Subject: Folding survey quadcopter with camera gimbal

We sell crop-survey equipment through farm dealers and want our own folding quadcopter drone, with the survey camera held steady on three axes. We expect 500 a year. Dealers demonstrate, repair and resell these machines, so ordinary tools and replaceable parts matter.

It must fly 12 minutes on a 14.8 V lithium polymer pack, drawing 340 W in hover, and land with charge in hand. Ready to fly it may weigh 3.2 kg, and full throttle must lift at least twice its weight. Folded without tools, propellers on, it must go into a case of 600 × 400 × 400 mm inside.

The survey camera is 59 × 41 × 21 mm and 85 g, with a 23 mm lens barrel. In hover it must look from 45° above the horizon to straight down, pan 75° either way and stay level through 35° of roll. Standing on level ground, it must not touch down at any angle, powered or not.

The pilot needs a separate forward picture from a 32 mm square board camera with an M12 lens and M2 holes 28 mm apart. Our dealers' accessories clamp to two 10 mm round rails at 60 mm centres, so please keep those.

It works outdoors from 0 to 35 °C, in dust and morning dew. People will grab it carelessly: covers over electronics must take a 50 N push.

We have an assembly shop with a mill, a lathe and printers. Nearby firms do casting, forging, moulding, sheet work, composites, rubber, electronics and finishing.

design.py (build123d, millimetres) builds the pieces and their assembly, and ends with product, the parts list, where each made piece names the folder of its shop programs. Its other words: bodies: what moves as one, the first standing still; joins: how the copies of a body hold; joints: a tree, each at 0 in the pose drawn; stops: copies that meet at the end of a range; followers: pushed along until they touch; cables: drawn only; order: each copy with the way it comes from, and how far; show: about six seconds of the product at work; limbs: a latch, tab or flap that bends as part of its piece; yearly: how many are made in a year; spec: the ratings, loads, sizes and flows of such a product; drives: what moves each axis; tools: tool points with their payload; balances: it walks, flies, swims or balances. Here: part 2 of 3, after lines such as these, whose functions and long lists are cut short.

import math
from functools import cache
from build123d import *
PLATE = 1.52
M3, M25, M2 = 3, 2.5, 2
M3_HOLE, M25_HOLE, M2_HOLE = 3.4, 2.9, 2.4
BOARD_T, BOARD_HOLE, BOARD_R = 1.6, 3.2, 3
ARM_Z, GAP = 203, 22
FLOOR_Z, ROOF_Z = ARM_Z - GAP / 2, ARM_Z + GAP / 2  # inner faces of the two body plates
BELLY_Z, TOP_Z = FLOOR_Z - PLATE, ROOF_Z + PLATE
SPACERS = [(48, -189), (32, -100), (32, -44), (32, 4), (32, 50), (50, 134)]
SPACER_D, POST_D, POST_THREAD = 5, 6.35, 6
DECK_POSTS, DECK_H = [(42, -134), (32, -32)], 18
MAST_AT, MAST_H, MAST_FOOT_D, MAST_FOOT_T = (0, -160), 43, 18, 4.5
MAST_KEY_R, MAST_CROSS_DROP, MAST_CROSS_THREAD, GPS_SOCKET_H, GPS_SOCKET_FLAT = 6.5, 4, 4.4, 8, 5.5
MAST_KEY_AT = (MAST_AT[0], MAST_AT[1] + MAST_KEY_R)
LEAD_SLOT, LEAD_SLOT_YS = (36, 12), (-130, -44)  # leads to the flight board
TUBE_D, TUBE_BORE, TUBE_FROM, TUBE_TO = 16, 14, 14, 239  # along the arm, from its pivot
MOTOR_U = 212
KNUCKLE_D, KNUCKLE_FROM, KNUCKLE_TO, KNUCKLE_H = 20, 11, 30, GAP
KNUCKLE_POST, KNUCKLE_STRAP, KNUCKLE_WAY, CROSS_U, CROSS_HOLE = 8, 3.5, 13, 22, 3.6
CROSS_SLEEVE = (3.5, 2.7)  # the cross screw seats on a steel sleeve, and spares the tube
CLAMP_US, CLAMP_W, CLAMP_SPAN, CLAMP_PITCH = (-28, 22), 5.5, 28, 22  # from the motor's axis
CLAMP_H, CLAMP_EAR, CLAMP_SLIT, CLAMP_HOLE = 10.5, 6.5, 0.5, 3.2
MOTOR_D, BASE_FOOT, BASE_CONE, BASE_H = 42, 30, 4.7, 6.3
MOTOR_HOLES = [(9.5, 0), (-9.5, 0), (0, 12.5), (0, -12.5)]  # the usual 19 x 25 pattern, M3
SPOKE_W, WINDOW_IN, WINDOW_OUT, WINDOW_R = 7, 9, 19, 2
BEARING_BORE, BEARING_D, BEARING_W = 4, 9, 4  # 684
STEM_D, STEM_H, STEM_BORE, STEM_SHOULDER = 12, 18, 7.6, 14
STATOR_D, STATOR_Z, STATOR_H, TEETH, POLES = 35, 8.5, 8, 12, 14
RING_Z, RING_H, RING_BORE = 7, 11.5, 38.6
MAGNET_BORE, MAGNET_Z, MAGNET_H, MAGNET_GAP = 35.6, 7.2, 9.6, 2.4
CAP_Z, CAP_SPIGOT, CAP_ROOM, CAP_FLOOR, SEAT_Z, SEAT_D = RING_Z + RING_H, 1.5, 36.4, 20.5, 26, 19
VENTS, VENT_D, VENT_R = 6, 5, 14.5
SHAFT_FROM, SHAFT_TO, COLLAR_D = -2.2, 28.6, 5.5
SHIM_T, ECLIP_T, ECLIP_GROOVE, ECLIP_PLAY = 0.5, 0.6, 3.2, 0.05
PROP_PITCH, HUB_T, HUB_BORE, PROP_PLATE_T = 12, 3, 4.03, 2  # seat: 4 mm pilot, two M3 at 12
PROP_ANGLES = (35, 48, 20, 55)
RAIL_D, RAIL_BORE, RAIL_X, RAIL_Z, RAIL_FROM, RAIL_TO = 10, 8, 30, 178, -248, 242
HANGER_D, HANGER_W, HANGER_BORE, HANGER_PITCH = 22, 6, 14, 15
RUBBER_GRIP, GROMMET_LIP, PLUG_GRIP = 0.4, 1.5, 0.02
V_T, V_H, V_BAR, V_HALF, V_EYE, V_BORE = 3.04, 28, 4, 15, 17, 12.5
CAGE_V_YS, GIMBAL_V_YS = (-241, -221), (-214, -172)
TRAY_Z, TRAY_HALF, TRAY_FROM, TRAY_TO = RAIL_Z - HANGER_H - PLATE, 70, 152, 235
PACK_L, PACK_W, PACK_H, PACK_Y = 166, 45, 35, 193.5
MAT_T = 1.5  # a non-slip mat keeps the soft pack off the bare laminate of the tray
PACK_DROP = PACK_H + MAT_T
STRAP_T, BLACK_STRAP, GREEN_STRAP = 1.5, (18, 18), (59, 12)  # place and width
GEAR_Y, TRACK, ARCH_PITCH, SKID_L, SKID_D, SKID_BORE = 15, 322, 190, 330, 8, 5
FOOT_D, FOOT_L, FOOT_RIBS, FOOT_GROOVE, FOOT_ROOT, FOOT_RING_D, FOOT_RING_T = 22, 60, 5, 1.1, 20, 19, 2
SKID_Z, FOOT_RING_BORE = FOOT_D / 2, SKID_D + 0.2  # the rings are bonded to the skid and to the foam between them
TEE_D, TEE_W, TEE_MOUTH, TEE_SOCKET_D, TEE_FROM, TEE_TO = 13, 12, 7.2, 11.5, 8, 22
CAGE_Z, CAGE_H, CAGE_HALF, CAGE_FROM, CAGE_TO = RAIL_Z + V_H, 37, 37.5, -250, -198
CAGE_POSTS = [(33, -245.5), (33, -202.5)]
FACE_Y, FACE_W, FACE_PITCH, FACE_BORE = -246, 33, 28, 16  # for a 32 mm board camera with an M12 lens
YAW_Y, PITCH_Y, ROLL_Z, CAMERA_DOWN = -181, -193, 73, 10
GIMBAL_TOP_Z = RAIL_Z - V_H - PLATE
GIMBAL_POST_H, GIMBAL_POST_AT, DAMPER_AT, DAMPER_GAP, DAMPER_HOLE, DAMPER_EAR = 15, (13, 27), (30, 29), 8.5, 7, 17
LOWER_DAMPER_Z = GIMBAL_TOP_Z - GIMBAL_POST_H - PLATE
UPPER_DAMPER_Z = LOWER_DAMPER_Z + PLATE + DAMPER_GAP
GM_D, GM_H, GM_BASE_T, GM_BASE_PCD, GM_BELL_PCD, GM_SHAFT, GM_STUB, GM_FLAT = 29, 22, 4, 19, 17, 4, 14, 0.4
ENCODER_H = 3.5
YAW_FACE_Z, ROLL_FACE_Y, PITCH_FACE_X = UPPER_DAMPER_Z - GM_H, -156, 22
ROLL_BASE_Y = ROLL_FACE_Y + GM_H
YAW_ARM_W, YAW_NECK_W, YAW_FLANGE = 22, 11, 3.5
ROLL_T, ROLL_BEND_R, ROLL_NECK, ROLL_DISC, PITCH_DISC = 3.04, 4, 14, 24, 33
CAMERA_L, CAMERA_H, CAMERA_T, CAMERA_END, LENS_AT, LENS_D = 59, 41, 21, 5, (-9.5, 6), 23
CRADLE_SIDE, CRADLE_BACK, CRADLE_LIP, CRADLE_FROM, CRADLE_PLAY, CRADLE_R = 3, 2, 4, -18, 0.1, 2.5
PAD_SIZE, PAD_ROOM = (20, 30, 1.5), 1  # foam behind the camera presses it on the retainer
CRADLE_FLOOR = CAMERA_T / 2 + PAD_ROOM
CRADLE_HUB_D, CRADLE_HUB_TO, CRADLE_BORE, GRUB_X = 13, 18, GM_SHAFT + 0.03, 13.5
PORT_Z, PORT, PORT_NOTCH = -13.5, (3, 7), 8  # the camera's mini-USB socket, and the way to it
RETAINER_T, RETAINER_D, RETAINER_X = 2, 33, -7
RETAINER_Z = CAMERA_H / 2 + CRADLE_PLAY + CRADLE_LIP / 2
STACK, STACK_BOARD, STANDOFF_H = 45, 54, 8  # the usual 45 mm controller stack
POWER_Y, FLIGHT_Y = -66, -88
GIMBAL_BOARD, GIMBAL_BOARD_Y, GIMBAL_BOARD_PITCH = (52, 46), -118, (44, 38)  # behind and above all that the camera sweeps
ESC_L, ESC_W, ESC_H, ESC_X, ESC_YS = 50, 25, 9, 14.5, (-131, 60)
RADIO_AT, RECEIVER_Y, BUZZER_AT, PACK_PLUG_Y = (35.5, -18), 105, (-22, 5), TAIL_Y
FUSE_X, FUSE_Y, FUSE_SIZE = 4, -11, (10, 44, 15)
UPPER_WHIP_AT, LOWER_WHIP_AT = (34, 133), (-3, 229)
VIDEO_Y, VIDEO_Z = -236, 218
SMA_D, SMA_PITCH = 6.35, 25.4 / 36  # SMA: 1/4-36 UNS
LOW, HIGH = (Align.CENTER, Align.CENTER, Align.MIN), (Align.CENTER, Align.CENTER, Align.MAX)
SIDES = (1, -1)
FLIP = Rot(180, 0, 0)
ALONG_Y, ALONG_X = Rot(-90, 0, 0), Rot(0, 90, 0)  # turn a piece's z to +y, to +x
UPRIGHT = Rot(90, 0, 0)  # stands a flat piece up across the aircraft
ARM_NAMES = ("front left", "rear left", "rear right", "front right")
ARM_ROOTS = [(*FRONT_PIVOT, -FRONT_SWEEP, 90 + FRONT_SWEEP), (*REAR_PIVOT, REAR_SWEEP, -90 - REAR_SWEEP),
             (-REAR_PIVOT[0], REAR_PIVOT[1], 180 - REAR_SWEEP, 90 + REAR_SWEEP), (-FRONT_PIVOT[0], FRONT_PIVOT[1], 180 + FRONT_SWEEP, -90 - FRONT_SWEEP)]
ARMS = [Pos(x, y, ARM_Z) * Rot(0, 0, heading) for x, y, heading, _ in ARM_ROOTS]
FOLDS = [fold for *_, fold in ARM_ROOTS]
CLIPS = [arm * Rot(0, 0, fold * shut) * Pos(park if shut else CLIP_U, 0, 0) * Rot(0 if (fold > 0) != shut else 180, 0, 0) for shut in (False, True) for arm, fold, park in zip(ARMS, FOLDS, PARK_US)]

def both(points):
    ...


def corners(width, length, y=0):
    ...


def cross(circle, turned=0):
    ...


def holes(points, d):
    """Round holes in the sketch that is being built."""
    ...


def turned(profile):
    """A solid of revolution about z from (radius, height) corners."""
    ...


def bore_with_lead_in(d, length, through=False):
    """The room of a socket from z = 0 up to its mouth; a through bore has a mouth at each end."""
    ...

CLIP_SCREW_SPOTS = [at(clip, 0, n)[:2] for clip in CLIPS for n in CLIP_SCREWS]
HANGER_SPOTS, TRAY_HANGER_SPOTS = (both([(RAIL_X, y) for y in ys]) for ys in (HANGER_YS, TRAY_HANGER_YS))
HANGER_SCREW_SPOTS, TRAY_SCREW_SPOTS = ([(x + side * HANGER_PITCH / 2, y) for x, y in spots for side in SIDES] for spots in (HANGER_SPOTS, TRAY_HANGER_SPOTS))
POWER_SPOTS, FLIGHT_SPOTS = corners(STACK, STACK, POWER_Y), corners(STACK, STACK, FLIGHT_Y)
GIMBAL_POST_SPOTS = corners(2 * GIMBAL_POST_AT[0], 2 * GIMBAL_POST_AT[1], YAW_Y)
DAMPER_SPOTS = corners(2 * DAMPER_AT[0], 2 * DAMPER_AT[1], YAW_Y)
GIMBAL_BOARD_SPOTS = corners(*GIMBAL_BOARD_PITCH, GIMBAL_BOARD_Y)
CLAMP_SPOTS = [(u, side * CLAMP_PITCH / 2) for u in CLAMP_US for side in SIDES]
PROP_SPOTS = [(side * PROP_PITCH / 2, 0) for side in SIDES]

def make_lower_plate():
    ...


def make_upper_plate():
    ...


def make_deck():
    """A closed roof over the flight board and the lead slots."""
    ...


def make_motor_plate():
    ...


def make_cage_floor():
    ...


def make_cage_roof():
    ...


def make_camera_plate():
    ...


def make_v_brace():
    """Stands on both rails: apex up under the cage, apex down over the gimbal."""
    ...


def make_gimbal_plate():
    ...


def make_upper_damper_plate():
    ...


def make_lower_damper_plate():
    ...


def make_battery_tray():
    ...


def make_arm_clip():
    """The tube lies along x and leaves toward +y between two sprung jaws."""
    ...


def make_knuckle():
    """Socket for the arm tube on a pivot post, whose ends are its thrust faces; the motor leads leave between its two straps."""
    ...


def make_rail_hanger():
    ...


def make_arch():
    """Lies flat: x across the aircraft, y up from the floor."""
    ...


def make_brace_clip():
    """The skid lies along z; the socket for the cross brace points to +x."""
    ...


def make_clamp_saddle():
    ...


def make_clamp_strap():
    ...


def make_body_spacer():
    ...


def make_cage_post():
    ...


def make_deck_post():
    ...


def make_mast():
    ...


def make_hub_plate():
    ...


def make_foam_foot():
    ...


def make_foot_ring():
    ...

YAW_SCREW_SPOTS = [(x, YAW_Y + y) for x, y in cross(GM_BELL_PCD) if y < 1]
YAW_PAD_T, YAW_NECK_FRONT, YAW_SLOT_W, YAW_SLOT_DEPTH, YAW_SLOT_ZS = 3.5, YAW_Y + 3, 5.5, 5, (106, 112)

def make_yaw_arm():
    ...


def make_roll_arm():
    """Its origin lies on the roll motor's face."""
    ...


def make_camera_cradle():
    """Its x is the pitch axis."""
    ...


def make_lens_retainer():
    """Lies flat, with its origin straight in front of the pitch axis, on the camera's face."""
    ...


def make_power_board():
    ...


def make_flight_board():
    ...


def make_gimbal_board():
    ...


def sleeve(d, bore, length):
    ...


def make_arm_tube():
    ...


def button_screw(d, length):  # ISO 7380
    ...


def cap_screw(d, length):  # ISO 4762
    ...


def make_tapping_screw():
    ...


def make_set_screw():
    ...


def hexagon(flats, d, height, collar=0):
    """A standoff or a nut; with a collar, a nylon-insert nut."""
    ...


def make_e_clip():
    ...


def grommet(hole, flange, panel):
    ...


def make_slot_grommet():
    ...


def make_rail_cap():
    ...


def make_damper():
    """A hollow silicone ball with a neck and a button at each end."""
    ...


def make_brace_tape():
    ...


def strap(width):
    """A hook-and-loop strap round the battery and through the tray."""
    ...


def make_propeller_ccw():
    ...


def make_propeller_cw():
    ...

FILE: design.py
def make_motor_base():
    seat, bore, stem = BEARING_D / 2, STEM_BORE / 2, STEM_D / 2
    with BuildPart() as base:
        add(turned([(seat + 0.3, 0), (BASE_FOOT / 2, 0), (MOTOR_D / 2, BASE_CONE), (MOTOR_D / 2, BASE_H), (STEM_SHOULDER / 2, BASE_H), (STEM_SHOULDER / 2, STATOR_Z),
                    (stem, STATOR_Z), (stem, STEM_H - 0.3), (stem - 0.3, STEM_H), (seat + 0.3, STEM_H), (seat, STEM_H - 0.3), (seat, STEM_H - BEARING_W),
                    (bore, STEM_H - BEARING_W), (bore, BEARING_W), (seat, BEARING_W), (seat, 0.3)]))
        with BuildSketch() as windows:
            Circle(WINDOW_OUT)
            Circle(WINDOW_IN, mode=Mode.SUBTRACT)
            for turn in (0, 90):
                Rectangle(MOTOR_D, SPOKE_W, rotation=turn, mode=Mode.SUBTRACT)
            fillet(windows.vertices(), WINDOW_R)
        extrude(amount=BASE_H, mode=Mode.SUBTRACT)
        with Locations(*MOTOR_HOLES):
            Cylinder(M3 / 2, BASE_H, align=LOW, mode=Mode.SUBTRACT)
    return base.part


CAP_OUTSIDE = [(SEAT_D / 2, SEAT_Z), (SEAT_D / 2 + 0.5, SEAT_Z - 1), (14, 22.9), (14.5, 22.2), (MOTOR_D / 2, CAP_Z + 0.8), (MOTOR_D / 2, CAP_Z)]
CAP_INSIDE = [(CAP_ROOM / 2, CAP_Z - CAP_SPIGOT), (CAP_ROOM / 2, CAP_Z + 0.2), (12, CAP_FLOOR)]


def make_motor_cap():
    bore, spigot, end = BEARING_BORE / 2, RING_BORE / 2, CAP_Z - CAP_SPIGOT
    with BuildPart() as cap:
        add(turned([(bore, SEAT_Z), *CAP_OUTSIDE, (spigot, CAP_Z), (spigot, end + 0.3), (spigot - 0.3, end), *CAP_INSIDE, (bore, CAP_FLOOR)]))
        with PolarLocations(VENT_R, VENTS, 30):
            Cylinder(VENT_D / 2, SEAT_Z, align=LOW, mode=Mode.SUBTRACT)
        with Locations(*PROP_SPOTS):
            Cylinder(M3 / 2, SEAT_Z, align=LOW, mode=Mode.SUBTRACT)
    return cap.part


def make_rotor_ring():
    with BuildPart() as ring:
        with BuildSketch(Plane.XY.offset(RING_Z)):
            Circle(MOTOR_D / 2)
            Circle(RING_BORE / 2, mode=Mode.SUBTRACT)
        extrude(amount=RING_H)
    return ring.part


def make_motor_shaft():
    r, collar, groove, low = BEARING_BORE / 2, COLLAR_D / 2, ECLIP_GROOVE / 2, -SHIM_T - ECLIP_T - ECLIP_PLAY
    return turned([(0, SHAFT_FROM), (r - 0.3, SHAFT_FROM), (r, SHAFT_FROM + 0.3), (r, low), (groove, low), (groove, -SHIM_T), (r, -SHIM_T),
                   (r, STEM_H), (collar, STEM_H), (collar, CAP_FLOOR), (r, CAP_FLOOR), (r, SHAFT_TO - 0.4), (r - 0.4, SHAFT_TO), (0, SHAFT_TO)])


COIL_FROM, COIL_TO, TOOTH_W, COIL_T = 9.8, 15.6, 3, 1.1


def make_stator_core():
    with BuildPart() as core:
        with BuildSketch(Plane.XY.offset(STATOR_Z)):
            Circle(STATOR_D / 2)
            holes([(0, 0)], STATOR_D - 2.6)
            with PolarLocations(STATOR_D / 2, TEETH, 180 / TEETH):
                Rectangle(5, 1.8, mode=Mode.SUBTRACT)
            with PolarLocations(12, TEETH):
                Rectangle(9.6, TOOTH_W)
            Circle(8.3)
            holes([(0, 0)], STEM_D)
        extrude(amount=STATOR_H)
    return core.part


def make_stator_winding():
    middle = STATOR_Z + STATOR_H / 2
    with BuildPart() as coil:
        with BuildSketch(Plane.YZ.offset(COIL_FROM)):
            with Locations((0, middle)):
                RectangleRounded(TOOTH_W + 2 * COIL_T, STATOR_H + 3.2, 1.8)
                Rectangle(TOOTH_W, STATOR_H, mode=Mode.SUBTRACT)
        extrude(amount=COIL_TO - COIL_FROM)
    with BuildPart() as winding:
        with PolarLocations(0, TEETH):
            add(coil.part)
        with Locations((0, 0, STATOR_Z - 1.2)):
            add(sleeve(2 * COIL_FROM + 2, 2 * COIL_FROM - 1, 0.8))  # the wires from coil to coil
    return winding.part


def make_rotor_magnets():
    with BuildPart() as magnets:
        with Locations((0, 0, MAGNET_Z)):
            add(sleeve(RING_BORE, MAGNET_BORE, MAGNET_H))
        with Locations((0, 0, MAGNET_Z + 0.8)):
            with PolarLocations(RING_BORE / 2, POLES):
                Box(6, MAGNET_GAP, MAGNET_H, align=LOW, mode=Mode.SUBTRACT)  # the magnets stand on their retaining ring
    return magnets.part


def make_gimbal_stator():
    """Base, bearing stem and wound stator of a 2208 gimbal motor; the base's face is z = 0."""
    with BuildPart() as stator:
        add(turned([(2.05, 0), (GM_D / 2, 0), (GM_D / 2, GM_BASE_T), (5, GM_BASE_T), (5, 6), (9.5, 6), (9.5, 7), (11, 7), (11, 15), (9.5, 15), (9.5, 16), (4, 16), (4, 16.9), (2.05, 16.9)]))
        with Locations((0, 0, 5.5)):
            with PolarLocations(9.5, TEETH):
                Box(6, 1, 11, align=LOW, mode=Mode.SUBTRACT)
        with Locations(*cross(GM_BASE_PCD)):
            Cylinder(M25 / 2, GM_BASE_T, align=LOW, mode=Mode.SUBTRACT)
    return stator.part


def make_yaw_stator():
    """The yaw motor's encoder sits in a cap over the end of its shaft"""
    with BuildPart() as stator:
        add(make_gimbal_stator())
        add(turned([(0, -0.5), (3, -0.5), (3, 0), (3.8, 0), (3.8, -ENCODER_H), (0, -ENCODER_H)]))
    return stator.part


def gimbal_rotor(stub):
    """Bell, magnets and shaft; stub: how far the shaft stands out through the base."""
    r, shaft = GM_D / 2, GM_SHAFT / 2
    with BuildPart() as rotor:
        add(turned([(0, -stub), (shaft, -stub), (shaft, 17), (11.4, 17), (11.4, 6), (13, 6), (13, GM_BASE_T + 0.4), (r, GM_BASE_T + 0.4), (r, 15.6), (r - 0.3, 15.9), (r, 16.2),
                    (r, GM_H - 0.5), (r - 0.5, GM_H), (0, GM_H)]))
        with Locations(*[(x, y, GM_H) for x, y in cross(GM_BELL_PCD)]):
            Cylinder(M25 / 2, 4.2, align=HIGH, mode=Mode.SUBTRACT)
        with Locations(Rot(0, 0, 45) * Pos(0, -r, 19)):
            Cylinder(1.3, 6, rotation=(90, 0, 0), mode=Mode.SUBTRACT)  # way to the bell's own grub screw
        if stub:
            with Locations((shaft, 0, -stub)):
                Box(2 * GM_FLAT, GM_SHAFT, stub - 4, align=LOW, mode=Mode.SUBTRACT)
    return rotor.part


# ================================================================ bought: cameras, radios, battery
def block(length, width, height, edge):
    """A sleeved or cased module that stands on z = 0."""
    with BuildPart(mode=Mode.PRIVATE) as piece:
        Box(length, width, height, align=LOW)
        fillet(piece.edges(), edge)
    return piece.part


def make_action_camera():
    """Stands as in the cradle: x is the pitch axis, the lens looks to -y."""
    left, face = CAMERA_END - CAMERA_L, Plane.XZ.offset(CAMERA_T / 2)
    with BuildPart() as camera:
        with Locations((CAMERA_END - CAMERA_L / 2, 0, 0)):
            Box(CAMERA_L, CAMERA_T, CAMERA_H)
        fillet(camera.edges().filter_by(Axis.X).group_by(Axis.Y)[-1], CRADLE_R + 1.2)
        with BuildSketch(face):
            with Locations((left + CAMERA_L / 2, 0)):
                RectangleRounded(CAMERA_L, CAMERA_H, 2.5)
        extrude(amount=-CAMERA_T, mode=Mode.INTERSECT)
        with BuildSketch(face):
            with Locations(LENS_AT):
                Circle(LENS_D / 2)
        extrude(amount=8)
        with BuildSketch(face):
            with Locations((left + 12, 8.5)):
                RectangleRounded(19, 20, 1.5)
            with Locations((left + 11.5, -9.5)):
                Circle(6.6)
                Circle(5.8, mode=Mode.SUBTRACT)
        extrude(amount=-0.8, mode=Mode.SUBTRACT)  # display and mode button
        with Locations((left + 14, 0, CAMERA_H / 2)):
            Cylinder(5.5, 1.2)  # shutter button
        with Locations((CAMERA_END, 0, PORT_Z)):
            Box(10, *PORT, mode=Mode.SUBTRACT)
    return camera.part


def make_camera_plug():
    """A right-angle mini-USB plug; its origin lies in the socket's mouth."""
    with BuildPart() as piece:
        Box(10, *(size + PLUG_GRIP for size in PORT))
        with Locations(Plane.YZ.offset(CRADLE_SIDE + 0.3)):
            add(block(8, 11, 4.5, 1))
    return piece.part


def make_camera_display():
    with BuildPart() as display:
        with BuildSketch(Plane.XZ.offset(CAMERA_T / 2)):
            with Locations((CAMERA_END - CAMERA_L + 12, 8.5)):
                RectangleRounded(19, 20, 1.5)
        extrude(amount=-0.8)
        with BuildSketch(Plane.XZ.offset(CAMERA_T / 2)):
            with Locations((CAMERA_END - CAMERA_L + 13.5, 8.5)):
                Rectangle(12.5, 16)
            with Locations(*[(CAMERA_END - CAMERA_L + 4.8, 8.5 + side * 4.3) for side in SIDES]):
                SlotOverall(6.5, 1.2, rotation=90)  # status lamps
        extrude(amount=-0.4, mode=Mode.SUBTRACT)
    return display.part


def make_lens_protector():
    return turned([(LENS_D / 2, 0), (14.4, 0), (14.7, 1), (14.7, 7), (14.1, 7.7), (12.8, 7.7), (12.4, 7), (11.4, 7), (11.2, 7.3), (10.3, 7.3), (10, 7), (9.5, 6.5), (8.4, 6.5), (8.2, 6.9), (7.3, 6.9), (7, 6.5), (4, 7.2), (0, 7.5), (0, 5.7), (LENS_D / 2, 5.7)])


def make_nose_camera():
    """The camera plate lies on z = 0; the lens looks to +z."""
    with BuildPart() as camera:
        with Locations((0, 0, -5)):
            Box(32, 32, 3, align=HIGH)
        with Locations(*corners(FACE_PITCH, FACE_PITCH)):
            Cylinder(2, 5, align=HIGH)
            Cylinder(M2 / 2, 6, align=HIGH, mode=Mode.SUBTRACT)
        add(turned([(0, -5), (7.5, -5), (7.5, 6), (6, 6), (6, 10), (7, 10), (7, 15), (6.4, 15.6), (4.5, 15.6), (4, 14.8), (0, 15.4)]))
        with Locations(Pos(0, 0, 4) * ALONG_X):
            Cylinder(0.8, 8.2, align=LOW)
            with Locations((0, 0, 8.2)):
                Cylinder(1.5, 1.2, align=LOW)  # lock screw of the lens
    return camera.part


def make_video_transmitter():
    with BuildPart() as radio:
        add(block(12, 30, 16, 1))
        with Locations(Plane.YZ.offset(5)):
            with Locations((-10, VIDEO_Z - CAGE_Z - PLATE)):
                Cylinder(SMA_D / 2, 7, align=LOW)
    return radio.part


def sma_elbow(reach, drop):
    """An SMA plug along +x from its nut's face, and the elbow that leads down."""
    with BuildPart(mode=Mode.PRIVATE) as elbow:
        with BuildSketch(Plane.YZ):
            RegularPolygon(4, 6, major_radius=False)
        extrude(amount=7)
        with Locations(Plane.YZ):
            Cylinder(2.6, reach, align=LOW)
            Cylinder(SMA_D / 2, 4, align=LOW, mode=Mode.SUBTRACT)
        with Locations((reach, 0, 0)):
            Box(7, 7, 7)
            Cylinder(2.6, drop, align=HIGH)
        with BuildSketch(Plane((reach, 0, -6))):
            RegularPolygon(4, 6, major_radius=False)
        extrude(amount=6 + 2 - drop)
    return elbow.part


VIDEO_REACH, VIDEO_DROP, CLOVER_L = 16, 16, 62


def make_video_elbow():
    return sma_elbow(VIDEO_REACH, VIDEO_DROP)


def make_cloverleaf():
    """Coaxial stem and three wire lobes; it hangs from z = 0."""
    with BuildPart() as aerial:
        add(turned([(0, 0), (2, 0), (2, -15), (1.6, -15), (1.6, -37), (2.1, -37), (2.1, -CLOVER_L + 10), (3.2, -CLOVER_L + 6), (3.2, -CLOVER_L), (0, -CLOVER_L)]))
        for turn in (0, 120, 240):
            with Locations(Rot(0, 0, turn) * Pos(8.5, 0, 3 - CLOVER_L) * Rot(45, 0, 0)):
                Torus(7.5, 0.45)
    return aerial.part


def make_downlink_radio():
    with BuildPart() as radio:
        add(block(26, 36, 12, 1.5))
        with Locations(Plane.XZ.offset(-17)):
            with Locations((8.5, 6)):
                Cylinder(SMA_D / 2, 5, align=HIGH)
        with Locations((13, -6, 6)):
            Box(6, 8, 3, mode=Mode.SUBTRACT)  # micro-USB socket
    return radio.part


DOWNLINK_REACH, DOWNLINK_DROP, COAX_D, STEM_STRAIGHT, STEM_BEND, STEM_R = 11, 17, 3.6, 28, 35, 12


def make_downlink_elbow():
    return sma_elbow(DOWNLINK_REACH, DOWNLINK_DROP)


def make_wheel_aerial():
    """A semi-rigid stem that hangs from z = 0 and bends toward -x, and the cap over its lobes."""
    pivot = Axis((-STEM_R, 0, -STEM_STRAIGHT), (0, 1, 0))
    cap = turned([(0, 0), (COAX_D / 2, 0), (2.6, -1), (2.6, -5), (5, -7), (15, -8.5), (16.5, -10), (16.5, -18), (15.5, -19.5), (0, -19.5)])
    with BuildPart() as aerial:
        with BuildSketch(Plane.XY.offset(-STEM_STRAIGHT)):
            Circle(COAX_D / 2)
        revolve(axis=pivot, revolution_arc=STEM_BEND)
        Cylinder(COAX_D / 2, STEM_STRAIGHT, align=HIGH)
        add((Pos(0, 0, -STEM_STRAIGHT) * cap).rotate(pivot, STEM_BEND))
    return aerial.part


def make_aerial_ring():
    bore = (COAX_D - 0.2) / 2
    return turned([(bore, -1.5), (3.4, -1.5), (4, -0.8), (4, 0.8), (3.4, 1.5), (bore, 1.5)])


def whip(lean, height):
    """A wire whip on a tapped foot, bowed toward +x."""
    rise = height - 8
    with BuildPart() as aerial:
        with BuildSketch(Plane.XY.offset(8)):
            Circle(0.9)
        revolve(axis=Axis(((rise ** 2 + lean ** 2) / (2 * lean), 0, 8), (0, 1, 0)), revolution_arc=2 * math.degrees(math.atan2(lean, rise)))
        Cylinder(2.75, 9, align=LOW)
        Cylinder(M3 / 2, 6, align=LOW, mode=Mode.SUBTRACT)
    return aerial.part


def make_gps():
    with BuildPart() as puck:
        Cylinder(22, 13, align=LOW)
        fillet(puck.edges().sort_by(Axis.Z)[-1], 5)
        chamfer(puck.edges().sort_by(Axis.Z)[0], 1.5)
        with BuildSketch(Plane.XY.offset(4)):
            Circle(23)
            Circle(21.7, mode=Mode.SUBTRACT)
        extrude(amount=0.4, mode=Mode.SUBTRACT)  # seam of the case
        with Locations((7, -21, 7.5)):
            Sphere(1.4)  # status lamp
        with BuildSketch():
            RectangleRounded(2 * GPS_SOCKET_FLAT, 2 * GPS_SOCKET_FLAT, 3)
        extrude(amount=-GPS_SOCKET_H)
        with Locations(FLIP):
            add(bore_with_lead_in(POST_D + 0.1, GPS_SOCKET_H), mode=Mode.SUBTRACT)
        with Locations(Pos(0, 0, -MAST_CROSS_DROP) * ALONG_Y):
            Cylinder(M2_HOLE / 2, GPS_SOCKET_FLAT, align=LOW, mode=Mode.SUBTRACT)
    return puck.part


def make_speed_controller():
    with BuildPart() as esc:
        add(block(ESC_W, ESC_L, ESC_H - 2, 2))
        with Locations((0, 4, ESC_H - 3)):
            add(block(ESC_W - 4, ESC_L - 18, 3, 1))  # heat spreader under the sleeve
    return esc.part


EC5_L, EC5_W, EC5_H, EC5_REACH = 24, 20, 10, 12


def ec5(shroud):
    """Half of an EC5 pair, from the mating face at y = 0: the shroud runs to -y, the other half's body to +y; one round and one square side key it."""
    with BuildPart() as plug:
        with BuildSketch(Plane.XZ) as face:
            with Locations((0, EC5_H / 2)):
                SlotOverall(EC5_W, EC5_H)
                RectangleRounded(EC5_W / 2, EC5_H, 2, align=(Align.MIN, Align.CENTER))
                Rectangle(EC5_H, EC5_H)
        extrude(amount=EC5_L if shroud else EC5_REACH - EC5_L, dir=(0, -1, 0))
        with BuildSketch(Plane.XZ):
            offset(face.sketch_local, -1 if shroud else PLUG_GRIP - 1)
        extrude(amount=EC5_REACH, dir=(0, -1, 0), mode=Mode.SUBTRACT if shroud else Mode.ADD)
    return plug.part


def plug(width, length, height, ways):
    """A crimp housing with a row of contact mouths in its underside."""
    with BuildPart() as housing:
        add(block(width, length, height, 0.4))
        with GridLocations(2.5, 0, ways, 1):
            Box(1.2, 1.2, 3, align=LOW, mode=Mode.SUBTRACT)
    return housing.part


# ================================================================ where the copies stand
MOUNTS = [arm * Pos(MOTOR_U, 0, 0) for arm in ARMS]
MOTORS = [mount * Pos(0, 0, CLAMP_H + PLATE) for mount in MOUNTS]
ROTORS = [motor * Rot(0, 0, angle - root[2]) for motor, angle, root in zip(MOTORS, PROP_ANGLES, ARM_ROOTS)]
BEARINGS = [motor * Pos(0, 0, z) for motor in MOTORS for z in (0, STEM_H - BEARING_W)]
CLAMPS = [mount * Pos(u, 0, 0) for mount in MOUNTS for u in CLAMP_US]
CLAMP_SCREWS = [motor * Pos(u, n, 0) for motor in MOTORS for u, n in CLAMP_SPOTS]
CHEEK = KNUCKLE_D / 2 + 0.3
CROSSES = [arm * Pos(CROSS_U, 0, 0) * Rot(90 if fold > 0 else -90, 0, 0) for arm, fold in zip(ARMS, FOLDS)]
HANGERS = [Pos(x, y, RAIL_Z) * UPRIGHT for x, y in HANGER_SPOTS] + [Pos(x, y, RAIL_Z) * ALONG_Y for x, y in TRAY_HANGER_SPOTS]
V_BRACES = [Pos(0, y + V_T / 2, RAIL_Z) * UPRIGHT for y in CAGE_V_YS] + [Pos(0, y - V_T / 2, RAIL_Z) * ALONG_Y for y in GIMBAL_V_YS]
FEET = [Pos(side * TRACK / 2, GEAR_Y, SKID_Z) * end * Pos(0, 0, SKID_L / 2 - FOOT_RING_T - FOOT_L) for end in (UPRIGHT, ALONG_Y) for side in SIDES]
TEES = [Pos(0, GEAR_Y, SKID_Z) * Rot(0, 0, turn) * Pos(-TRACK / 2, 0, 0) * UPRIGHT for turn in (180, 0)]
CAGE_FLOOR_Z, CAGE_ROOF_Z = CAGE_Z + PLATE, CAGE_Z + PLATE + CAGE_H
FACE = Pos(0, FACE_Y + PLATE / 2, CAGE_FLOOR_Z + CAGE_H / 2) * UPRIGHT
YAW_MOTOR = Pos(0, YAW_Y, UPPER_DAMPER_Z) * FLIP
ROLL_MOTOR = Pos(0, ROLL_BASE_Y, ROLL_Z) * UPRIGHT * Rot(0, 0, 45)
PITCH_MOTOR = Pos(PITCH_FACE_X, PITCH_Y, ROLL_Z) * ALONG_X * Rot(0, 0, 45)
CRADLE = Pos(0, PITCH_Y, ROLL_Z) * Rot(CAMERA_DOWN, 0, 0)
RETAINER = CRADLE * Pos(0, -CAMERA_T / 2, 0) * UPRIGHT
GIMBAL_BOARD_Z = LOWER_DAMPER_Z - STANDOFF_H - BOARD_T
POWER_Z, FLIGHT_Z = FLOOR_Z + STANDOFF_H, TOP_Z + STANDOFF_H
ESCS = [Pos(side * ESC_X, y, FLOOR_Z) * Rot(0, 0, 180 * (y < 0)) for side, y in zip((1, 1, -1, -1), (*ESC_YS, *reversed(ESC_YS)))]
VIDEO_ELBOW = Pos(31.5, VIDEO_Y, VIDEO_Z)
DOWNLINK_ELBOW = Pos(RADIO_AT[0] + 8.5, RADIO_AT[1] + 18, FLOOR_Z + 6) * Rot(0, 0, 90)
WHEEL_AERIAL = DOWNLINK_ELBOW * Pos(DOWNLINK_REACH, 0, -DOWNLINK_DROP) * Rot(0, 0, -70)
PACK_PLUG = Pos(0, PACK_PLUG_Y, FLOOR_Z)
RED_PLUG, RED_PLUG_L = Pos(53, POWER_Y, 121) * Rot(0, -23, 0), 21
SERVO_PLUGS, SERVO_PLUG_L = [Pos(-39, -227, 191) * Rot(0, -55, 0), Pos(77, -195, 149) * Rot(0, -33, 0)], 22
SPARE_PLUG = CRADLE * Pos(-46, CAMERA_T / 2 + 2, -10) * ALONG_X  # taped to the camera's back
CAMERA_PLUG = CRADLE * Pos(CAMERA_END, 0, PORT_Z)
SENSOR = CRADLE * Pos(-6, CRADLE_FLOOR + CRADLE_BACK, 0) * ALONG_Y
CAMERA_PAD = CRADLE * Pos((CRADLE_FROM + CAMERA_END) / 2, CRADLE_FLOOR, 0) * UPRIGHT


def heads(spots, z):
    """Screws that go in from above, bearing at z."""
    return [Pos(x, y, z) for x, y in spots]


def feet(spots, z):
    """Screws that go in from below, bearing at z."""
    return [Pos(x, y, z) * FLIP for x, y in spots]


# M3 x 6 screws, by what they hold
FRAME_SCREWS = {
    "spacers below": feet(both(SPACERS), BELLY_Z), "spacers above": heads(both(SPACERS), TOP_Z),
    "deck below": feet([*both(DECK_POSTS), MAST_AT, UPPER_WHIP_AT], ROOF_Z), "deck above": heads(both(DECK_POSTS), TOP_Z + DECK_H + PLATE),
    "cage below": feet(both(CAGE_POSTS), CAGE_Z), "cage above": heads(both(CAGE_POSTS), CAGE_ROOF_Z + PLATE),
    "lower whip": heads([LOWER_WHIP_AT], TRAY_Z + PLATE)}
# M3 x 8 screws in the gimbal's nylon standoffs, whose threads lock them
STANDOFF_SCREWS = {
    "posts below": feet(GIMBAL_POST_SPOTS, LOWER_DAMPER_Z), "posts above": heads(GIMBAL_POST_SPOTS, GIMBAL_TOP_Z + PLATE)}
# M3 x 14 screws are drawn tight in the short standoffs, and stand out as studs; a board lifts off them once its four nuts are off
BOARD_SCREWS = {"power": feet(POWER_SPOTS, BELLY_Z), "flight": feet(FLIGHT_SPOTS, ROOF_Z), "gimbal": heads(GIMBAL_BOARD_SPOTS, LOWER_DAMPER_Z + PLATE)}
TAPPING_SCREWS = {
    "clips below": feet(CLIP_SCREW_SPOTS, BELLY_Z), "clips above": heads(CLIP_SCREW_SPOTS, TOP_Z),
    "hangers": heads(HANGER_SCREW_SPOTS, FLOOR_Z), "tray": feet(TRAY_SCREW_SPOTS, TRAY_Z)}
GIMBAL_SCREWS = {
    "yaw base": [YAW_MOTOR * Pos(x, y, -PLATE) * FLIP for x, y in cross(GM_BASE_PCD)], "yaw bell": feet(YAW_SCREW_SPOTS, YAW_FACE_Z - YAW_FLANGE),
    "roll base": [ROLL_MOTOR * Pos(x, y, -YAW_PAD_T) * FLIP for x, y in cross(GM_BASE_PCD)],
    "roll bell": [ROLL_MOTOR * Pos(x, y, GM_H + ROLL_T) for x, y in cross(GM_BELL_PCD)],
    "pitch base": [PITCH_MOTOR * Pos(x, y, -ROLL_T) * FLIP for x, y in cross(GM_BASE_PCD)]}
CAMERA_SCREWS = {
    "nose": [FACE * Pos(x, y, PLATE) for x, y in corners(FACE_PITCH, FACE_PITCH)],
    "retainer": [RETAINER * Pos(RETAINER_X, side * RETAINER_Z, RETAINER_T) for side in SIDES]}
MAST_SCREWS = [*feet([MAST_KEY_AT], ROOF_Z), Pos(*MAST_AT, TOP_Z + MAST_H - MAST_CROSS_DROP) * ALONG_Y * Pos(0, 0, GPS_SOCKET_FLAT)]


def copies(piece, places):
    return [place * piece for place in (sum(places.values(), []) if isinstance(places, dict) else places)]

if __name__ == "__main__":
    saddle, clamp_strap, clamp_screw, frame_screw = make_clamp_saddle(), make_clamp_strap(), button_screw(M3, 20), button_screw(M3, 6)
    gimbal_stator, short_rotor = make_gimbal_stator(), gimbal_rotor(0)
    assembly = Compound(children=[
        Pos(0, 0, BELLY_Z) * make_lower_plate(),  # Lower plate-1
        Pos(0, 0, ROOF_Z) * make_upper_plate(),  # Upper plate-1
        *copies(make_slot_grommet(), heads([(0, y) for y in LEAD_SLOT_YS], ROOF_Z + PLATE / 2)),  # Slot grommet
        Pos(0, 0, TOP_Z + DECK_H) * make_deck(),  # Deck-1
        *copies(make_body_spacer(), heads(both(SPACERS), FLOOR_Z)),  # Body spacer
        *copies(make_deck_post(), heads(both(DECK_POSTS), TOP_Z)),  # Deck post
        Pos(*MAST_AT, TOP_Z) * make_mast(),  # Mast-1
        *copies(make_arm_clip(), CLIPS),  # Arm clip
        *copies(cap_screw(M3, 35), [arm * Pos(0, 0, BELLY_Z - ARM_Z) * FLIP for arm in ARMS]),  # Pivot screw
        *copies(hexagon(5.5, M3, 2.4, 1.6), [arm * Pos(0, 0, TOP_Z - ARM_Z) for arm in ARMS]),  # Pivot nut
        *copies(make_knuckle(), ARMS),  # Knuckle
        *copies(make_arm_tube(), ARMS),  # Arm tube
        *copies(sleeve(*CROSS_SLEEVE, 2 * CHEEK), [place * Pos(0, 0, -CHEEK) for place in CROSSES]),  # Cross sleeve
        *copies(cap_screw(M25, 25), [place * Pos(0, 0, CHEEK) for place in CROSSES]),  # Cross screw
        *copies(hexagon(5, M25, 2, 0.75), [place * FLIP * Pos(0, 0, CHEEK) for place in CROSSES]),  # Cross nut
        *copies(saddle, CLAMPS[:6]),  # Clamp saddle
        *copies(saddle, CLAMPS[6:]),  # Blue clamp saddle
        *copies(clamp_strap, CLAMPS[:6]),  # Clamp strap
        *copies(clamp_strap, CLAMPS[6:]),  # Blue clamp strap
        *copies(clamp_screw, CLAMP_SCREWS[:12]),  # Clamp screw, thread lock
        *copies(clamp_screw, CLAMP_SCREWS[12:]),  # Blue clamp screw, thread lock
        *copies(make_motor_plate(), [mount * Pos(0, 0, CLAMP_H) for mount in MOUNTS]),  # Motor plate
        *copies(make_motor_base(), MOTORS),  # Motor base
        *copies(frame_screw, [motor * place for motor in MOTORS for place in feet(MOTOR_HOLES, -PLATE)]),  # Motor screw, thread lock
        *copies(make_stator_core(), MOTORS),  # Motor stator
        *copies(make_stator_winding(), MOTORS),  # Motor winding
        *copies(sleeve(BEARING_D, 5.8, BEARING_W), BEARINGS),  # Bearing outer ring
        *copies(sleeve(5.6, BEARING_BORE, BEARING_W), BEARINGS),  # Bearing inner ring
        *copies(make_motor_shaft(), ROTORS),  # Motor shaft
        *copies(sleeve(5.6, 4.1, SHIM_T), [rotor * Pos(0, 0, -SHIM_T) for rotor in ROTORS]),  # Shaft washer
        *copies(make_e_clip(), [rotor * Pos(0, 0, -SHIM_T - ECLIP_T) for rotor in ROTORS]),  # Shaft clip
        *copies(make_motor_cap(), ROTORS),  # Motor cap
        *copies(make_rotor_ring(), ROTORS),  # Rotor ring
        *copies(make_rotor_magnets(), ROTORS),  # Motor magnets
        *copies(make_propeller_cw(), [rotor * Pos(0, 0, SEAT_Z) for rotor in ROTORS[0::2]]),  # Propeller CW
        *copies(make_propeller_ccw(), [rotor * Pos(0, 0, SEAT_Z) for rotor in ROTORS[1::2]]),  # Propeller CCW
        *copies(make_hub_plate(), [rotor * Pos(0, 0, SEAT_Z + HUB_T) for rotor in ROTORS]),  # Hub plate
        *copies(button_screw(M3, 10), [rotor * place for rotor in ROTORS for place in heads(PROP_SPOTS, SEAT_Z + HUB_T + PROP_PLATE_T)]),  # Hub screw, thread lock
        *copies(sleeve(RAIL_D, RAIL_BORE, RAIL_TO - RAIL_FROM), [Pos(side * RAIL_X, RAIL_FROM, RAIL_Z) * ALONG_Y for side in SIDES]),  # Rail
        *copies(make_rail_cap(), [Pos(side * RAIL_X, y, RAIL_Z) * way for y, way in ((RAIL_FROM, ALONG_Y), (RAIL_TO, UPRIGHT)) for side in SIDES]),  # Rail cap
        *copies(make_rail_hanger(), HANGERS),  # Rail hanger
        *copies(grommet(HANGER_BORE, 16.5, HANGER_W), HANGERS),  # Hanger grommet
        *copies(make_v_brace(), V_BRACES),  # V brace
        *copies(grommet(V_BORE, 15, V_T), [brace * Pos(side * RAIL_X, 0, V_T / 2) for brace in V_BRACES for side in SIDES]),  # Brace grommet
        *copies(make_arch(), [Pos(0, GEAR_Y - side * ARCH_PITCH / 2, 0) * UPRIGHT for side in SIDES]),  # Landing arch
        *copies(sleeve(SKID_D, SKID_BORE, SKID_L), [Pos(side * TRACK / 2, GEAR_Y - SKID_L / 2, SKID_Z) * ALONG_Y for side in SIDES]),  # Skid
        *copies(make_foam_foot(), FEET),  # Foam foot
        *copies(make_foot_ring(), [foot * Pos(0, 0, z) for foot in FEET for z in (-FOOT_RING_T, FOOT_L)]),  # Foot ring
        Pos(TEE_FROM - TRACK / 2, GEAR_Y, SKID_Z) * ALONG_X * sleeve(SKID_D, SKID_BORE, TRACK - 2 * TEE_FROM),  # Cross brace-1
        *copies(make_brace_clip(), TEES),  # Brace clip
        *copies(make_brace_tape(), [tee * ALONG_X for tee in TEES]),  # Brace tape
        Pos(0, 0, TRAY_Z) * make_battery_tray(),  # Battery tray-1
        Pos(0, PACK_Y, TRAY_Z) * Box(2 * TRAY_HALF, PACK_W, MAT_T, align=HIGH),  # Battery mat-1
        Pos(0, PACK_Y, TRAY_Z - PACK_DROP) * block(PACK_L, PACK_W, PACK_H, 4),  # Battery-1
        *copies(strap(BLACK_STRAP[1]), heads(both([(BLACK_STRAP[0], PACK_Y)]), TRAY_Z)),  # Black strap
        *copies(strap(GREEN_STRAP[1]), heads(both([(GREEN_STRAP[0], PACK_Y)]), TRAY_Z)),  # Green strap
        PACK_PLUG * ec5(True),  # Battery socket-1
        PACK_PLUG * ec5(False),  # Battery plug-1
        Pos(FUSE_X, FUSE_Y, FLOOR_Z) * block(*FUSE_SIZE, 2),  # Main fuse-1
        Pos(0, 0, CAGE_Z) * make_cage_floor(),  # Cage floor-1
        Pos(0, 0, CAGE_ROOF_Z) * make_cage_roof(),  # Cage roof-1
        *copies(make_cage_post(), heads(both(CAGE_POSTS), CAGE_FLOOR_Z)),  # Cage post
        FACE * make_camera_plate(),  # Camera plate-1
        FACE * make_nose_camera(),  # Nose camera-1
        Pos(23.5, VIDEO_Y + 10, CAGE_FLOOR_Z) * make_video_transmitter(),  # Video transmitter-1
        VIDEO_ELBOW * make_video_elbow(),  # Video elbow-1
        VIDEO_ELBOW * Pos(VIDEO_REACH, 0, -VIDEO_DROP) * make_cloverleaf(),  # Cloverleaf aerial-1
        Pos(0, 0, GIMBAL_TOP_Z) * make_gimbal_plate(),  # Gimbal plate-1
        *copies(hexagon(5.5, M3, GIMBAL_POST_H), heads(GIMBAL_POST_SPOTS, LOWER_DAMPER_Z + PLATE)),  # Gimbal standoff
        Pos(0, 0, LOWER_DAMPER_Z) * make_lower_damper_plate(),  # Lower damper plate-1
        Pos(0, 0, UPPER_DAMPER_Z) * make_upper_damper_plate(),  # Upper damper plate-1
        *copies(make_damper(), heads(DAMPER_SPOTS, UPPER_DAMPER_Z - DAMPER_GAP / 2)),  # Damper
        YAW_MOTOR * make_yaw_stator(),  # Yaw motor stator-1
        YAW_MOTOR * short_rotor,  # Yaw motor rotor-1
        Pos(0, 0, 0) * make_yaw_arm(),  # Yaw arm-1
        ROLL_MOTOR * gimbal_stator,  # Roll motor stator-1
        ROLL_MOTOR * short_rotor,  # Roll motor rotor-1
        Pos(0, ROLL_FACE_Y, ROLL_Z) * make_roll_arm(),  # Roll arm-1
        PITCH_MOTOR * gimbal_stator,  # Pitch motor stator-1
        CRADLE * Pos(PITCH_FACE_X, 0, 0) * ALONG_X * gimbal_rotor(GM_STUB),  # Pitch motor rotor-1
        CRADLE * make_camera_cradle(),  # Camera cradle-1
        CRADLE * Pos(GRUB_X, 0, GM_FLAT - GM_SHAFT / 2 - 4) * FLIP * make_set_screw(),  # Set screw, thread lock-1
        CAMERA_PAD * Box(*PAD_SIZE, align=LOW),  # Camera pad-1
        CRADLE * make_action_camera(),  # Action camera-1
        CRADLE * make_camera_display(),  # Camera display-1
        RETAINER * make_lens_retainer(),  # Lens retainer-1
        RETAINER * Pos(*LENS_AT, RETAINER_T + 0.3) * make_lens_protector(),  # Lens protector-1
        SENSOR * block(16, 14, 3, 0.5),  # Gimbal sensor-1
        CAMERA_PLUG * make_camera_plug(),  # Camera plug-1
        SPARE_PLUG * plug(13, 4, 7, 5),  # Spare plug-1
        Pos(0, GIMBAL_BOARD_Y, GIMBAL_BOARD_Z) * make_gimbal_board(),  # Gimbal board-1
        Pos(0, POWER_Y, POWER_Z) * make_power_board(),  # Power board-1
        Pos(0, FLIGHT_Y, FLIGHT_Z) * make_flight_board(),  # Flight board-1
        *copies(hexagon(5.5, M3, STANDOFF_H), heads(POWER_SPOTS, FLOOR_Z) + heads(FLIGHT_SPOTS, TOP_Z) + feet(GIMBAL_BOARD_SPOTS, LOWER_DAMPER_Z)),  # Board standoff
        *copies(make_speed_controller(), ESCS),  # Speed controller
        Pos(*RADIO_AT, FLOOR_Z) * make_downlink_radio(),  # Downlink radio-1
        DOWNLINK_ELBOW * make_downlink_elbow(),  # Downlink elbow-1
        WHEEL_AERIAL * make_wheel_aerial(),  # Wheel aerial-1
        *copies(make_aerial_ring(), [WHEEL_AERIAL * Pos(0, 0, z) for z in (-8, -25)]),  # Aerial ring
        Pos(0, RECEIVER_Y, TOP_Z) * block(27, 44, 11, 2),  # Control receiver-1
        Pos(*UPPER_WHIP_AT, TOP_Z) * whip(47, 141),  # Upper whip-1
        Pos(*LOWER_WHIP_AT, TRAY_Z) * Rot(0, 180, 0) * whip(3.5, 93),  # Lower whip-1
        Pos(*MAST_AT, TOP_Z + MAST_H) * make_gps(),  # Satellite receiver-1
        Pos(*BUZZER_AT, TOP_Z) * turned([(0, 0), (6, 0), (6, 8), (1, 8), (1, 6), (0, 6)]),  # Buzzer-1
        RED_PLUG * plug(7, 4, RED_PLUG_L, 2),  # Red plug-1
        *copies(plug(8, 5, SERVO_PLUG_L, 3), SERVO_PLUGS),  # Servo plug
        *copies(frame_screw, FRAME_SCREWS),  # Frame screw, thread lock
        *copies(button_screw(M3, 8), STANDOFF_SCREWS),  # Standoff screw
        *copies(button_screw(M3, 14), BOARD_SCREWS),  # Board screw
        *copies(hexagon(5.5, M3, 2.4), heads(POWER_SPOTS, POWER_Z + BOARD_T) + heads(FLIGHT_SPOTS, FLIGHT_Z + BOARD_T) + feet(GIMBAL_BOARD_SPOTS, GIMBAL_BOARD_Z)),  # Board nut, thread lock
        *copies(make_tapping_screw(), TAPPING_SCREWS),  # Tapping screw
        *copies(button_screw(M25, 6), GIMBAL_SCREWS),  # Gimbal screw, thread lock
        *copies(cap_screw(M2, 6), CAMERA_SCREWS),  # Camera screw, thread lock
        *copies(cap_screw(M2, 6), MAST_SCREWS),  # Mast screw, thread lock
    ])


# ================================================================ the product
def names(piece, count, first=1):
    return [f"{piece}-{k}" for k in range(first, first + count)]


def batch(piece, groups, key):
    """The copies of a screw that one entry of its table places."""
    before = list(groups)[:list(groups).index(key)]
    return names(piece, len(groups[key]), 1 + sum(len(groups[k]) for k in before))


def of_arm(piece, arm, count=1):
    """An arm's copies of a piece; the clamps of the front right arm are blue."""
    if piece.startswith("Clamp") and arm == 3:
        return names("Blue " + piece.lower(), count)
    return names(piece, count, 1 + arm * count)


def tapped(d, pitch, spots, z0, z1):
    return [{"male": False, "d": d, "pitch": pitch, "from": [x, y, z0], "to": [x, y, z1]} for x, y in spots]


def sma(male, start, end):
    return [{"male": male, "d": SMA_D, "pitch": SMA_PITCH, "from": start, "to": end}]


def made(name, material, finish, **more):
    return {"folder": name.lower().replace(" ", "_"), "material": material, "finish": finish, **more}


def bought(name, material, finish, grams, **more):
    return {"bought": name, "material": material, "finish": finish, "grams": grams, **more}


def carbon(d, bore, length, more=""):
    return bought(f"carbon fibre tube {d} x {bore}, cut to {length}{more}", "carbon fibre", "#1c1d1f plastic", round(math.pi / 4 * (d * d - bore * bore) * length * 0.00155, 1))


def standoff(length):
    return bought(f"nylon hexagon standoff M3 x {length}, female-female", "PA6", "#eee8d8 plastic", round(0.022 * length, 2), threads=tapped(M3, 0.5, [(0, 0)], 0, length))


ALLOY, NYLON, FILLED = "aluminium 6061-T6", "PA6", "PA6-GF30"
BLACK, RED, BLACK_ALLOY, RED_ALLOY, ORANGE_ALLOY, BLUE_ALLOY = "#18191a plastic", "#e8303f plastic", "black anodised", "#c8322d anodised", "#d97a38 anodised", "#a4aeea anodised"
LIFT_MOTOR = "brushless outrunner motor 3508, 580 KV, 14.8 V, 22 A for 3 minutes, N42SH magnets, balanced"
GIMBAL_MOTORS = {axis: "brushless gimbal motor 2208, 14 poles, 12 V 0.5 A, " + kind for axis, kind in (
    ("Yaw", "with absolute magnetic encoder (AS5600, I2C)"), ("Roll", "shaft flush with the base"), ("Pitch", f"{GM_SHAFT} mm shaft with a flat, {GM_STUB} out of the base"))}
LAMINATES = ("Lower plate", "Upper plate", "Deck", "Motor plate", "Upper damper plate", "Lower damper plate", "Battery tray")
PLATES = ("Cage floor", "Cage roof", "Camera plate", "V brace", "Gimbal plate")  # their square slots are laser cut

PIECES = {
    **{name: made(name, "carbon fibre", "#1c1d1f plastic") for name in LAMINATES},
    **{name: made(name, ALLOY, BLACK_ALLOY) for name in PLATES},
    **{name: made(name, ALLOY, BLACK_ALLOY) for name in ("Deck post", "Mast", "Cage post", "Yaw arm", "Camera cradle")},
    **{name: made(name, FILLED, BLACK) for name in ("Arm clip", "Knuckle", "Rail hanger")},
    "Hub plate": made("Hub plate", ALLOY, RED_ALLOY),
    **{name: made(name, "FR4", "#14181a plastic") for name in ("Power board", "Flight board", "Gimbal board")},
    **{name: made(name, ALLOY, ORANGE_ALLOY) for name in ("Clamp saddle", "Clamp strap")},
    **{"Blue " + name.lower(): made(name, ALLOY, BLUE_ALLOY) for name in ("Clamp saddle", "Clamp strap")},
    "Brace clip": made("Brace clip", NYLON, BLACK),
    "Body spacer": made("Body spacer", ALLOY, BLACK_ALLOY),
    "Landing arch": made("Landing arch", FILLED, RED),
    "Foam foot": made("Foam foot", "foam", "black foam"),
    "Foot ring": made("Foot ring", "ASA", "#c42a38 plastic"),
    "Roll arm": made("Roll arm", "aluminium 5052-H32", BLACK_ALLOY),
    "Lens retainer": made("Lens retainer", "acetal (POM)", "#d9d6c6 plastic"),
    "Arm tube": carbon(TUBE_D, TUBE_BORE, TUBE_TO - TUBE_FROM, " and cross-drilled"), "Rail": carbon(RAIL_D, RAIL_BORE, RAIL_TO - RAIL_FROM),
    "Skid": {**carbon(SKID_D, SKID_BORE, SKID_L), "finish": "#55585a plastic"}, "Cross brace": carbon(SKID_D, SKID_BORE, TRACK - 2 * TEE_FROM),
    **{name: {"bought": size, "finish": "blackened steel"} for name, size in {
        "Pivot screw": "ISO4762 M3x35", "Cross screw": "ISO4762 M2.5x25", "Frame screw, thread lock": "ISO7380 M3x6", "Motor screw, thread lock": "ISO7380 M3x6",
        "Hub screw, thread lock": "ISO7380 M3x10", "Standoff screw": "ISO7380 M3x8", "Board screw": "ISO7380 M3x14", "Tapping screw": "TAPPING 2.2x6.5", "Gimbal screw, thread lock": "ISO7380 M2.5x6",
        "Camera screw, thread lock": "ISO4762 M2x6", "Mast screw, thread lock": "ISO4762 M2x6", "Set screw, thread lock": "ISO4026 M3x4"}.items()},
    "Clamp screw, thread lock": {"bought": "ISO7380 M3x20", "finish": ORANGE_ALLOY}, "Blue clamp screw, thread lock": {"bought": "ISO7380 M3x20", "finish": BLUE_ALLOY},
    "Pivot nut": {"bought": "ISO10511 M3"}, "Board nut, thread lock": {"bought": "ISO4032 M3"}, "Cross nut": {"bought": "ISO10511 M2.5"},
    "Cross sleeve": bought(f"stainless steel tube {CROSS_SLEEVE[0]} x {CROSS_SLEEVE[1]}, cut to {2 * CHEEK:g}", "stainless steel 304", "stainless steel", 0.6),
    **{f"Propeller {hand}": bought(f"carbon fibre propeller 15 x 5.5 {hand}, balanced, 4 mm bore and two M3 holes at 12", "carbon fibre", BLACK, 22) for hand in ("CW", "CCW")},
    "Motor base": bought(LIFT_MOTOR, "aluminium", RED_ALLOY, 11, threads=tapped(M3, 0.5, MOTOR_HOLES, 0, BASE_H)),
    "Motor cap": bought(LIFT_MOTOR, "aluminium", RED_ALLOY, 11, threads=tapped(M3, 0.5, PROP_SPOTS, SEAT_Z, CAP_FLOOR)),
    **{name: bought(LIFT_MOTOR, *rest) for name, rest in {
        "Motor stator": ("electrical steel", "steel", 25), "Motor winding": ("copper", "copper", 16), "Motor magnets": ("neodymium", "nickel", 13), "Rotor ring": ("steel", "black paint", 15),
        "Motor shaft": ("stainless steel", "stainless steel", 3.2), "Bearing outer ring": ("bearing steel", "steel", 0.7), "Bearing inner ring": ("bearing steel", "steel", 0.3),
        "Shaft washer": ("brass", "brass", 0.05), "Shaft clip": ("spring steel", "blackened steel", 0.1)}.items()},
    **{f"{axis} motor stator": bought(motor, "aluminium and copper", BLACK_ALLOY, 22, threads=tapped(M25, 0.45, cross(GM_BASE_PCD), 0, GM_BASE_T)) for axis, motor in GIMBAL_MOTORS.items()},
    **{f"{axis} motor rotor": bought(motor, "aluminium and steel", BLACK_ALLOY, 19, threads=tapped(M25, 0.45, cross(GM_BELL_PCD), GM_H, GM_H - 4.2)) for axis, motor in GIMBAL_MOTORS.items()},
    "Gimbal standoff": standoff(GIMBAL_POST_H), "Board standoff": standoff(STANDOFF_H),
    "Hanger grommet": bought("rubber grommet for a 14 mm hole and a 10 mm rail, 6 mm panel", "rubber EPDM", "black rubber", 1.1, flexible=True),
    "Brace grommet": bought("rubber grommet for a 12.5 mm hole and a 10 mm rail, 3 mm panel", "rubber EPDM", "black rubber", 0.6, flexible=True),
    "Slot grommet": bought("oblong rubber grommet for a 36 x 12 slot, 1.5 mm panel", "rubber EPDM", "black rubber", 0.7, flexible=True),
    "Camera pad": bought("self-adhesive foam pad 20 x 30 x 1.5", "foam", "black foam", 0.1),
    "Battery mat": bought("self-adhesive non-slip foam mat 140 x 45 x 1.5", "foam", "black foam", 1.5),
    "Rail cap": bought("rubber end cap for 10 mm tube", "rubber EPDM", "black rubber", 0.4, flexible=True),
    "Damper": bought("gimbal damper ball, 14 mm, for 7 mm holes", "silicone", "#5a5c5e plastic", 1.1, flexible=True),
    "Brace tape": bought("glass filament tape, 36 mm", "fabric", "#d8d8d0 plastic", 0.4, flexible=True),
    "Black strap": bought("hook-and-loop battery strap, 18 mm", "fabric", "black fabric", 4, flexible=True),
    "Green strap": bought("hook-and-loop battery strap, 12 mm", "fabric", "#4a5f48 fabric", 3, flexible=True),
    "Battery": bought("lithium polymer battery pack 4S 14.8 V 5.8 Ah 25 C, with balance lead", "lithium polymer", "#d9b310 plastic", 570),
    "Main fuse": bought("MIDI bolt-down fuse 100 A 32 V, sleeved with its two lugs", "copper and plastic", BLACK, 12),
    "Battery socket": bought("EC5 socket, 120 A", "PA6", "blue plastic", 6), "Battery plug": bought("EC5 plug, 120 A", "PA6", "blue plastic", 7),
    "Nose camera": bought("board camera 32 x 32 with M12 lens, 5 to 22 V 0.1 A", "FR4 and plastic", BLACK, 14, threads=tapped(M2, 0.4, corners(FACE_PITCH, FACE_PITCH), 0, -6)),
    "Video transmitter": bought("video transmitter 5.8 GHz 200 mW, 7 to 24 V 0.2 A, SMA", "FR4 and aluminium", "#8a8d90 paint", 14,
                                threads=sma(True, *([x, -10, VIDEO_Z - CAGE_FLOOR_Z] for x in (12, 6)))),
    "Video elbow": bought("SMA right-angle plug, long", "brass", "gold", 6, threads=sma(False, [0, 0, 0], [4, 0, 0])),
    "Downlink elbow": bought("SMA right-angle plug, short", "brass", "gold", 5, threads=sma(False, [0, 0, 0], [4, 0, 0])),
    "Cloverleaf aerial": bought("cloverleaf antenna 5.8 GHz on semi-rigid coax", "copper", "#4a4a48 plastic", 6),
    "Wheel aerial": bought("skew planar wheel antenna 5.8 GHz on semi-rigid coax", "copper and plastic", "#26282a plastic", 10),
    "Aerial ring": bought("silicone marker ring for 3.6 mm coax", "silicone", "#d8cc1c plastic", 0.1, flexible=True),
    "Downlink radio": bought("video and telemetry transmitter 5.8 GHz, 7 to 24 V 0.3 A, SMA", "FR4 and plastic", BLACK, 16, threads=sma(True, [8.5, 22, 6], [8.5, 18, 6])),
    "Control receiver": bought("radio control receiver 433 MHz, two antennas, 5 V 0.05 A", "FR4 and plastic", BLACK, 14),
    **{f"{end} whip": bought(f"whip antenna 433 MHz, {length} mm, M3 foot", "steel and plastic", "#7d8290 plastic", 3, threads=tapped(M3, 0.5, [(0, 0)], 0, 6)) for end, length in (("Upper", 150), ("Lower", 95))},
    "Satellite receiver": bought("GPS receiver module with compass, 5 V 0.05 A, socket and lock screw hole for a 1/4 inch mast", "FR4 and plastic", "#2a2c32 plastic", 24),
    "Buzzer": bought("active buzzer 12 mm, 5 V 0.03 A", "plastic", BLACK, 2),
    "Speed controller": bought("brushless motor speed controller (ESC) 40 A, 2 to 4 cells, multirotor firmware that never cuts the motor at low voltage, 3.5 mm bullet sockets, sleeved", "FR4 and plastic", BLACK, 24),
    "Camera plug": bought("mini-USB right-angle plug, video out", "plastic", BLACK, 1),
    "Red plug": bought("JST RCY plug pair, 2 ways, 3 A", "PA6", "#a8242e plastic", 1), "Servo plug": bought("servo plug pair, 3 ways", "PA6", BLACK, 1.5),
    "Spare plug": bought("JST XH plug, 5 ways", "PA6", "white plastic", 0.5),
    "Gimbal sensor": bought("gyro and accelerometer sensor module (IMU), I2C, 3.3 V", "FR4", "#1d3a78 plastic", 1.5),
    "Action camera": bought("action camera 59 x 41 x 21, with its own cell", "plastic", "#c4c6c4 plastic", 84),
    "Camera display": bought("action camera 59 x 41 x 21, with its own cell", "plastic", "#3c3f3a plastic", 1),
    "Lens protector": bought("push-on lens protector for action cameras", "plastic and glass", BLACK, 4)}

ARM_PIECES = {"Knuckle": 1, "Arm tube": 1, "Cross sleeve": 1, "Cross screw": 1, "Cross nut": 1, "Clamp saddle": 2, "Clamp strap": 2, "Clamp screw, thread lock": 4, "Motor plate": 1, "Motor base": 1,
              "Motor screw, thread lock": 4, "Motor stator": 1, "Motor winding": 1, "Bearing outer ring": 2}
ROTOR_PIECES = {"Bearing inner ring": 2, "Motor shaft": 1, "Shaft washer": 1, "Shaft clip": 1, "Motor cap": 1, "Rotor ring": 1, "Motor magnets": 1, "Hub plate": 1, "Hub screw, thread lock": 2}
PROPELLERS = ["Propeller CW-1", "Propeller CCW-1", "Propeller CW-2", "Propeller CCW-2"]


def frame_screws(key):
    return batch("Frame screw, thread lock", FRAME_SCREWS, key)


def standoff_screws(key):
    return batch("Standoff screw", STANDOFF_SCREWS, key)


def board_screws(key):
    return batch("Board screw", BOARD_SCREWS, key)


def tapping_screws(key):
    return batch("Tapping screw", TAPPING_SCREWS, key)


def gimbal_screws(key):
    return batch("Gimbal screw, thread lock", GIMBAL_SCREWS, key)


def camera_screws(key):
    return batch("Camera screw, thread lock", CAMERA_SCREWS, key)


BODIES = {"frame": ["Lower plate-1"]}
for k, arm in enumerate(ARM_NAMES):
    BODIES[arm + " arm"] = [copy for piece, count in ARM_PIECES.items() for copy in of_arm(piece, k, count)]
    BODIES[arm + " rotor"] = [PROPELLERS[k], *(copy for piece, count in ROTOR_PIECES.items() for copy in of_arm(piece, k, count))]
BODIES["yaw link"] = ["Yaw motor rotor-1", "Yaw arm-1", "Roll motor stator-1", *gimbal_screws("yaw bell"), *gimbal_screws("roll base")]
BODIES["roll link"] = ["Roll motor rotor-1", "Roll arm-1", "Pitch motor stator-1", *gimbal_screws("roll bell"), *gimbal_screws("pitch base")]
BODIES["camera"] = ["Pitch motor rotor-1", "Camera cradle-1", "Set screw, thread lock-1", "Camera pad-1", "Action camera-1", "Camera display-1", "Lens retainer-1", "Lens protector-1", "Gimbal sensor-1",
                    "Camera plug-1", "Spare plug-1", *camera_screws("retainer")]

JOINS = [
    *([f"Hanger grommet-{k}", other, "press"] for k in range(1, 9) for other in (f"Rail hanger-{k}", f"Rail-{2 - k % 2}")),
    *([f"Brace grommet-{k}", other, "press"] for k in range(1, 9) for other in (f"V brace-{(k + 1) // 2}", f"Rail-{2 - k % 2}")),
    *([f"Rail cap-{k}", f"Rail-{2 - k % 2}", "press"] for k in range(1, 5)),
    *([arch, tube, "press"] for arch in names("Landing arch", 2) for tube in names("Rail", 2) + names("Skid", 2)),
    *([f"Foam foot-{k}", f"Skid-{2 - k % 2}", "press"] for k in range(1, 5)),
    *([f"Foot ring-{k}", other, "glue"] for k in range(1, 9) for other in (f"Foam foot-{(k + 1) // 2}", f"Skid-{2 - (k + 1) // 2 % 2}")),
    *([f"Arm tube-{k}", f"Knuckle-{k}", "glue"] for k in range(1, 5)),
    *(join for k in (1, 2) for join in ([f"Brace clip-{k}", f"Skid-{k}", "press"], [f"Brace clip-{k}", "Cross brace-1", "glue"], *([f"Brace tape-{k}", under, "glue"] for under in (f"Brace clip-{k}", "Cross brace-1")))),
    # the T-heads carry the load; epoxy takes up their play
    *([f"V brace-{k}", "Cage floor-1" if k < 3 else "Gimbal plate-1", "glue"] for k in range(1, 5)),
    *([edging, "Upper plate-1", "press"] for edging in names("Slot grommet", 2)),
    *([damper, plate, "press"] for damper in names("Damper", 4) for plate in ("Lower damper plate-1", "Upper damper plate-1")),
    *([band, "Battery-1", "tie"] for band in names("Black strap", 2) + names("Green strap", 2)),
    *([band, "Battery tray-1", "tie"] for band in names("Black strap", 2) + names("Green strap", 2)),
    *([module, "Lower plate-1", "glue"] for module in [*names("Speed controller", 4), "Downlink radio-1", "Main fuse-1"]),
    *([module, "Upper plate-1", "glue"] for module in ("Control receiver-1", "Buzzer-1")),
    ["Video transmitter-1", "Cage floor-1", "glue"], ["Gimbal sensor-1", "Camera cradle-1", "glue"], ["Camera pad-1", "Camera cradle-1", "glue"], ["Battery mat-1", "Battery tray-1", "glue"],
    ["Battery socket-1", "Lower plate-1", "glue"],  # epoxy, for the pull of the plug
    ["Spare plug-1", "Action camera-1", "glue"], ["Camera display-1", "Action camera-1", "glue"], *([ring, "Wheel aerial-1", "press"] for ring in names("Aerial ring", 2)),
    ["Battery plug-1", "Battery socket-1", "press"], ["Camera plug-1", "Action camera-1", "press"], ["Lens protector-1", "Action camera-1", "press"],
    ["Cloverleaf aerial-1", "Video elbow-1", "solder"], ["Wheel aerial-1", "Downlink elbow-1", "solder"]]

UP, DOWN, FORE, AFT, LEFT, RIGHT = [0, 0, 1], [0, 0, -1], [0, -1, 0], [0, 1, 0], [1, 0, 0], [-1, 0, 0]
# The front arms fold first, while the rear propellers stand across their way; each arm folds with its own propeller in line.
PARKED_ANGLE = 25
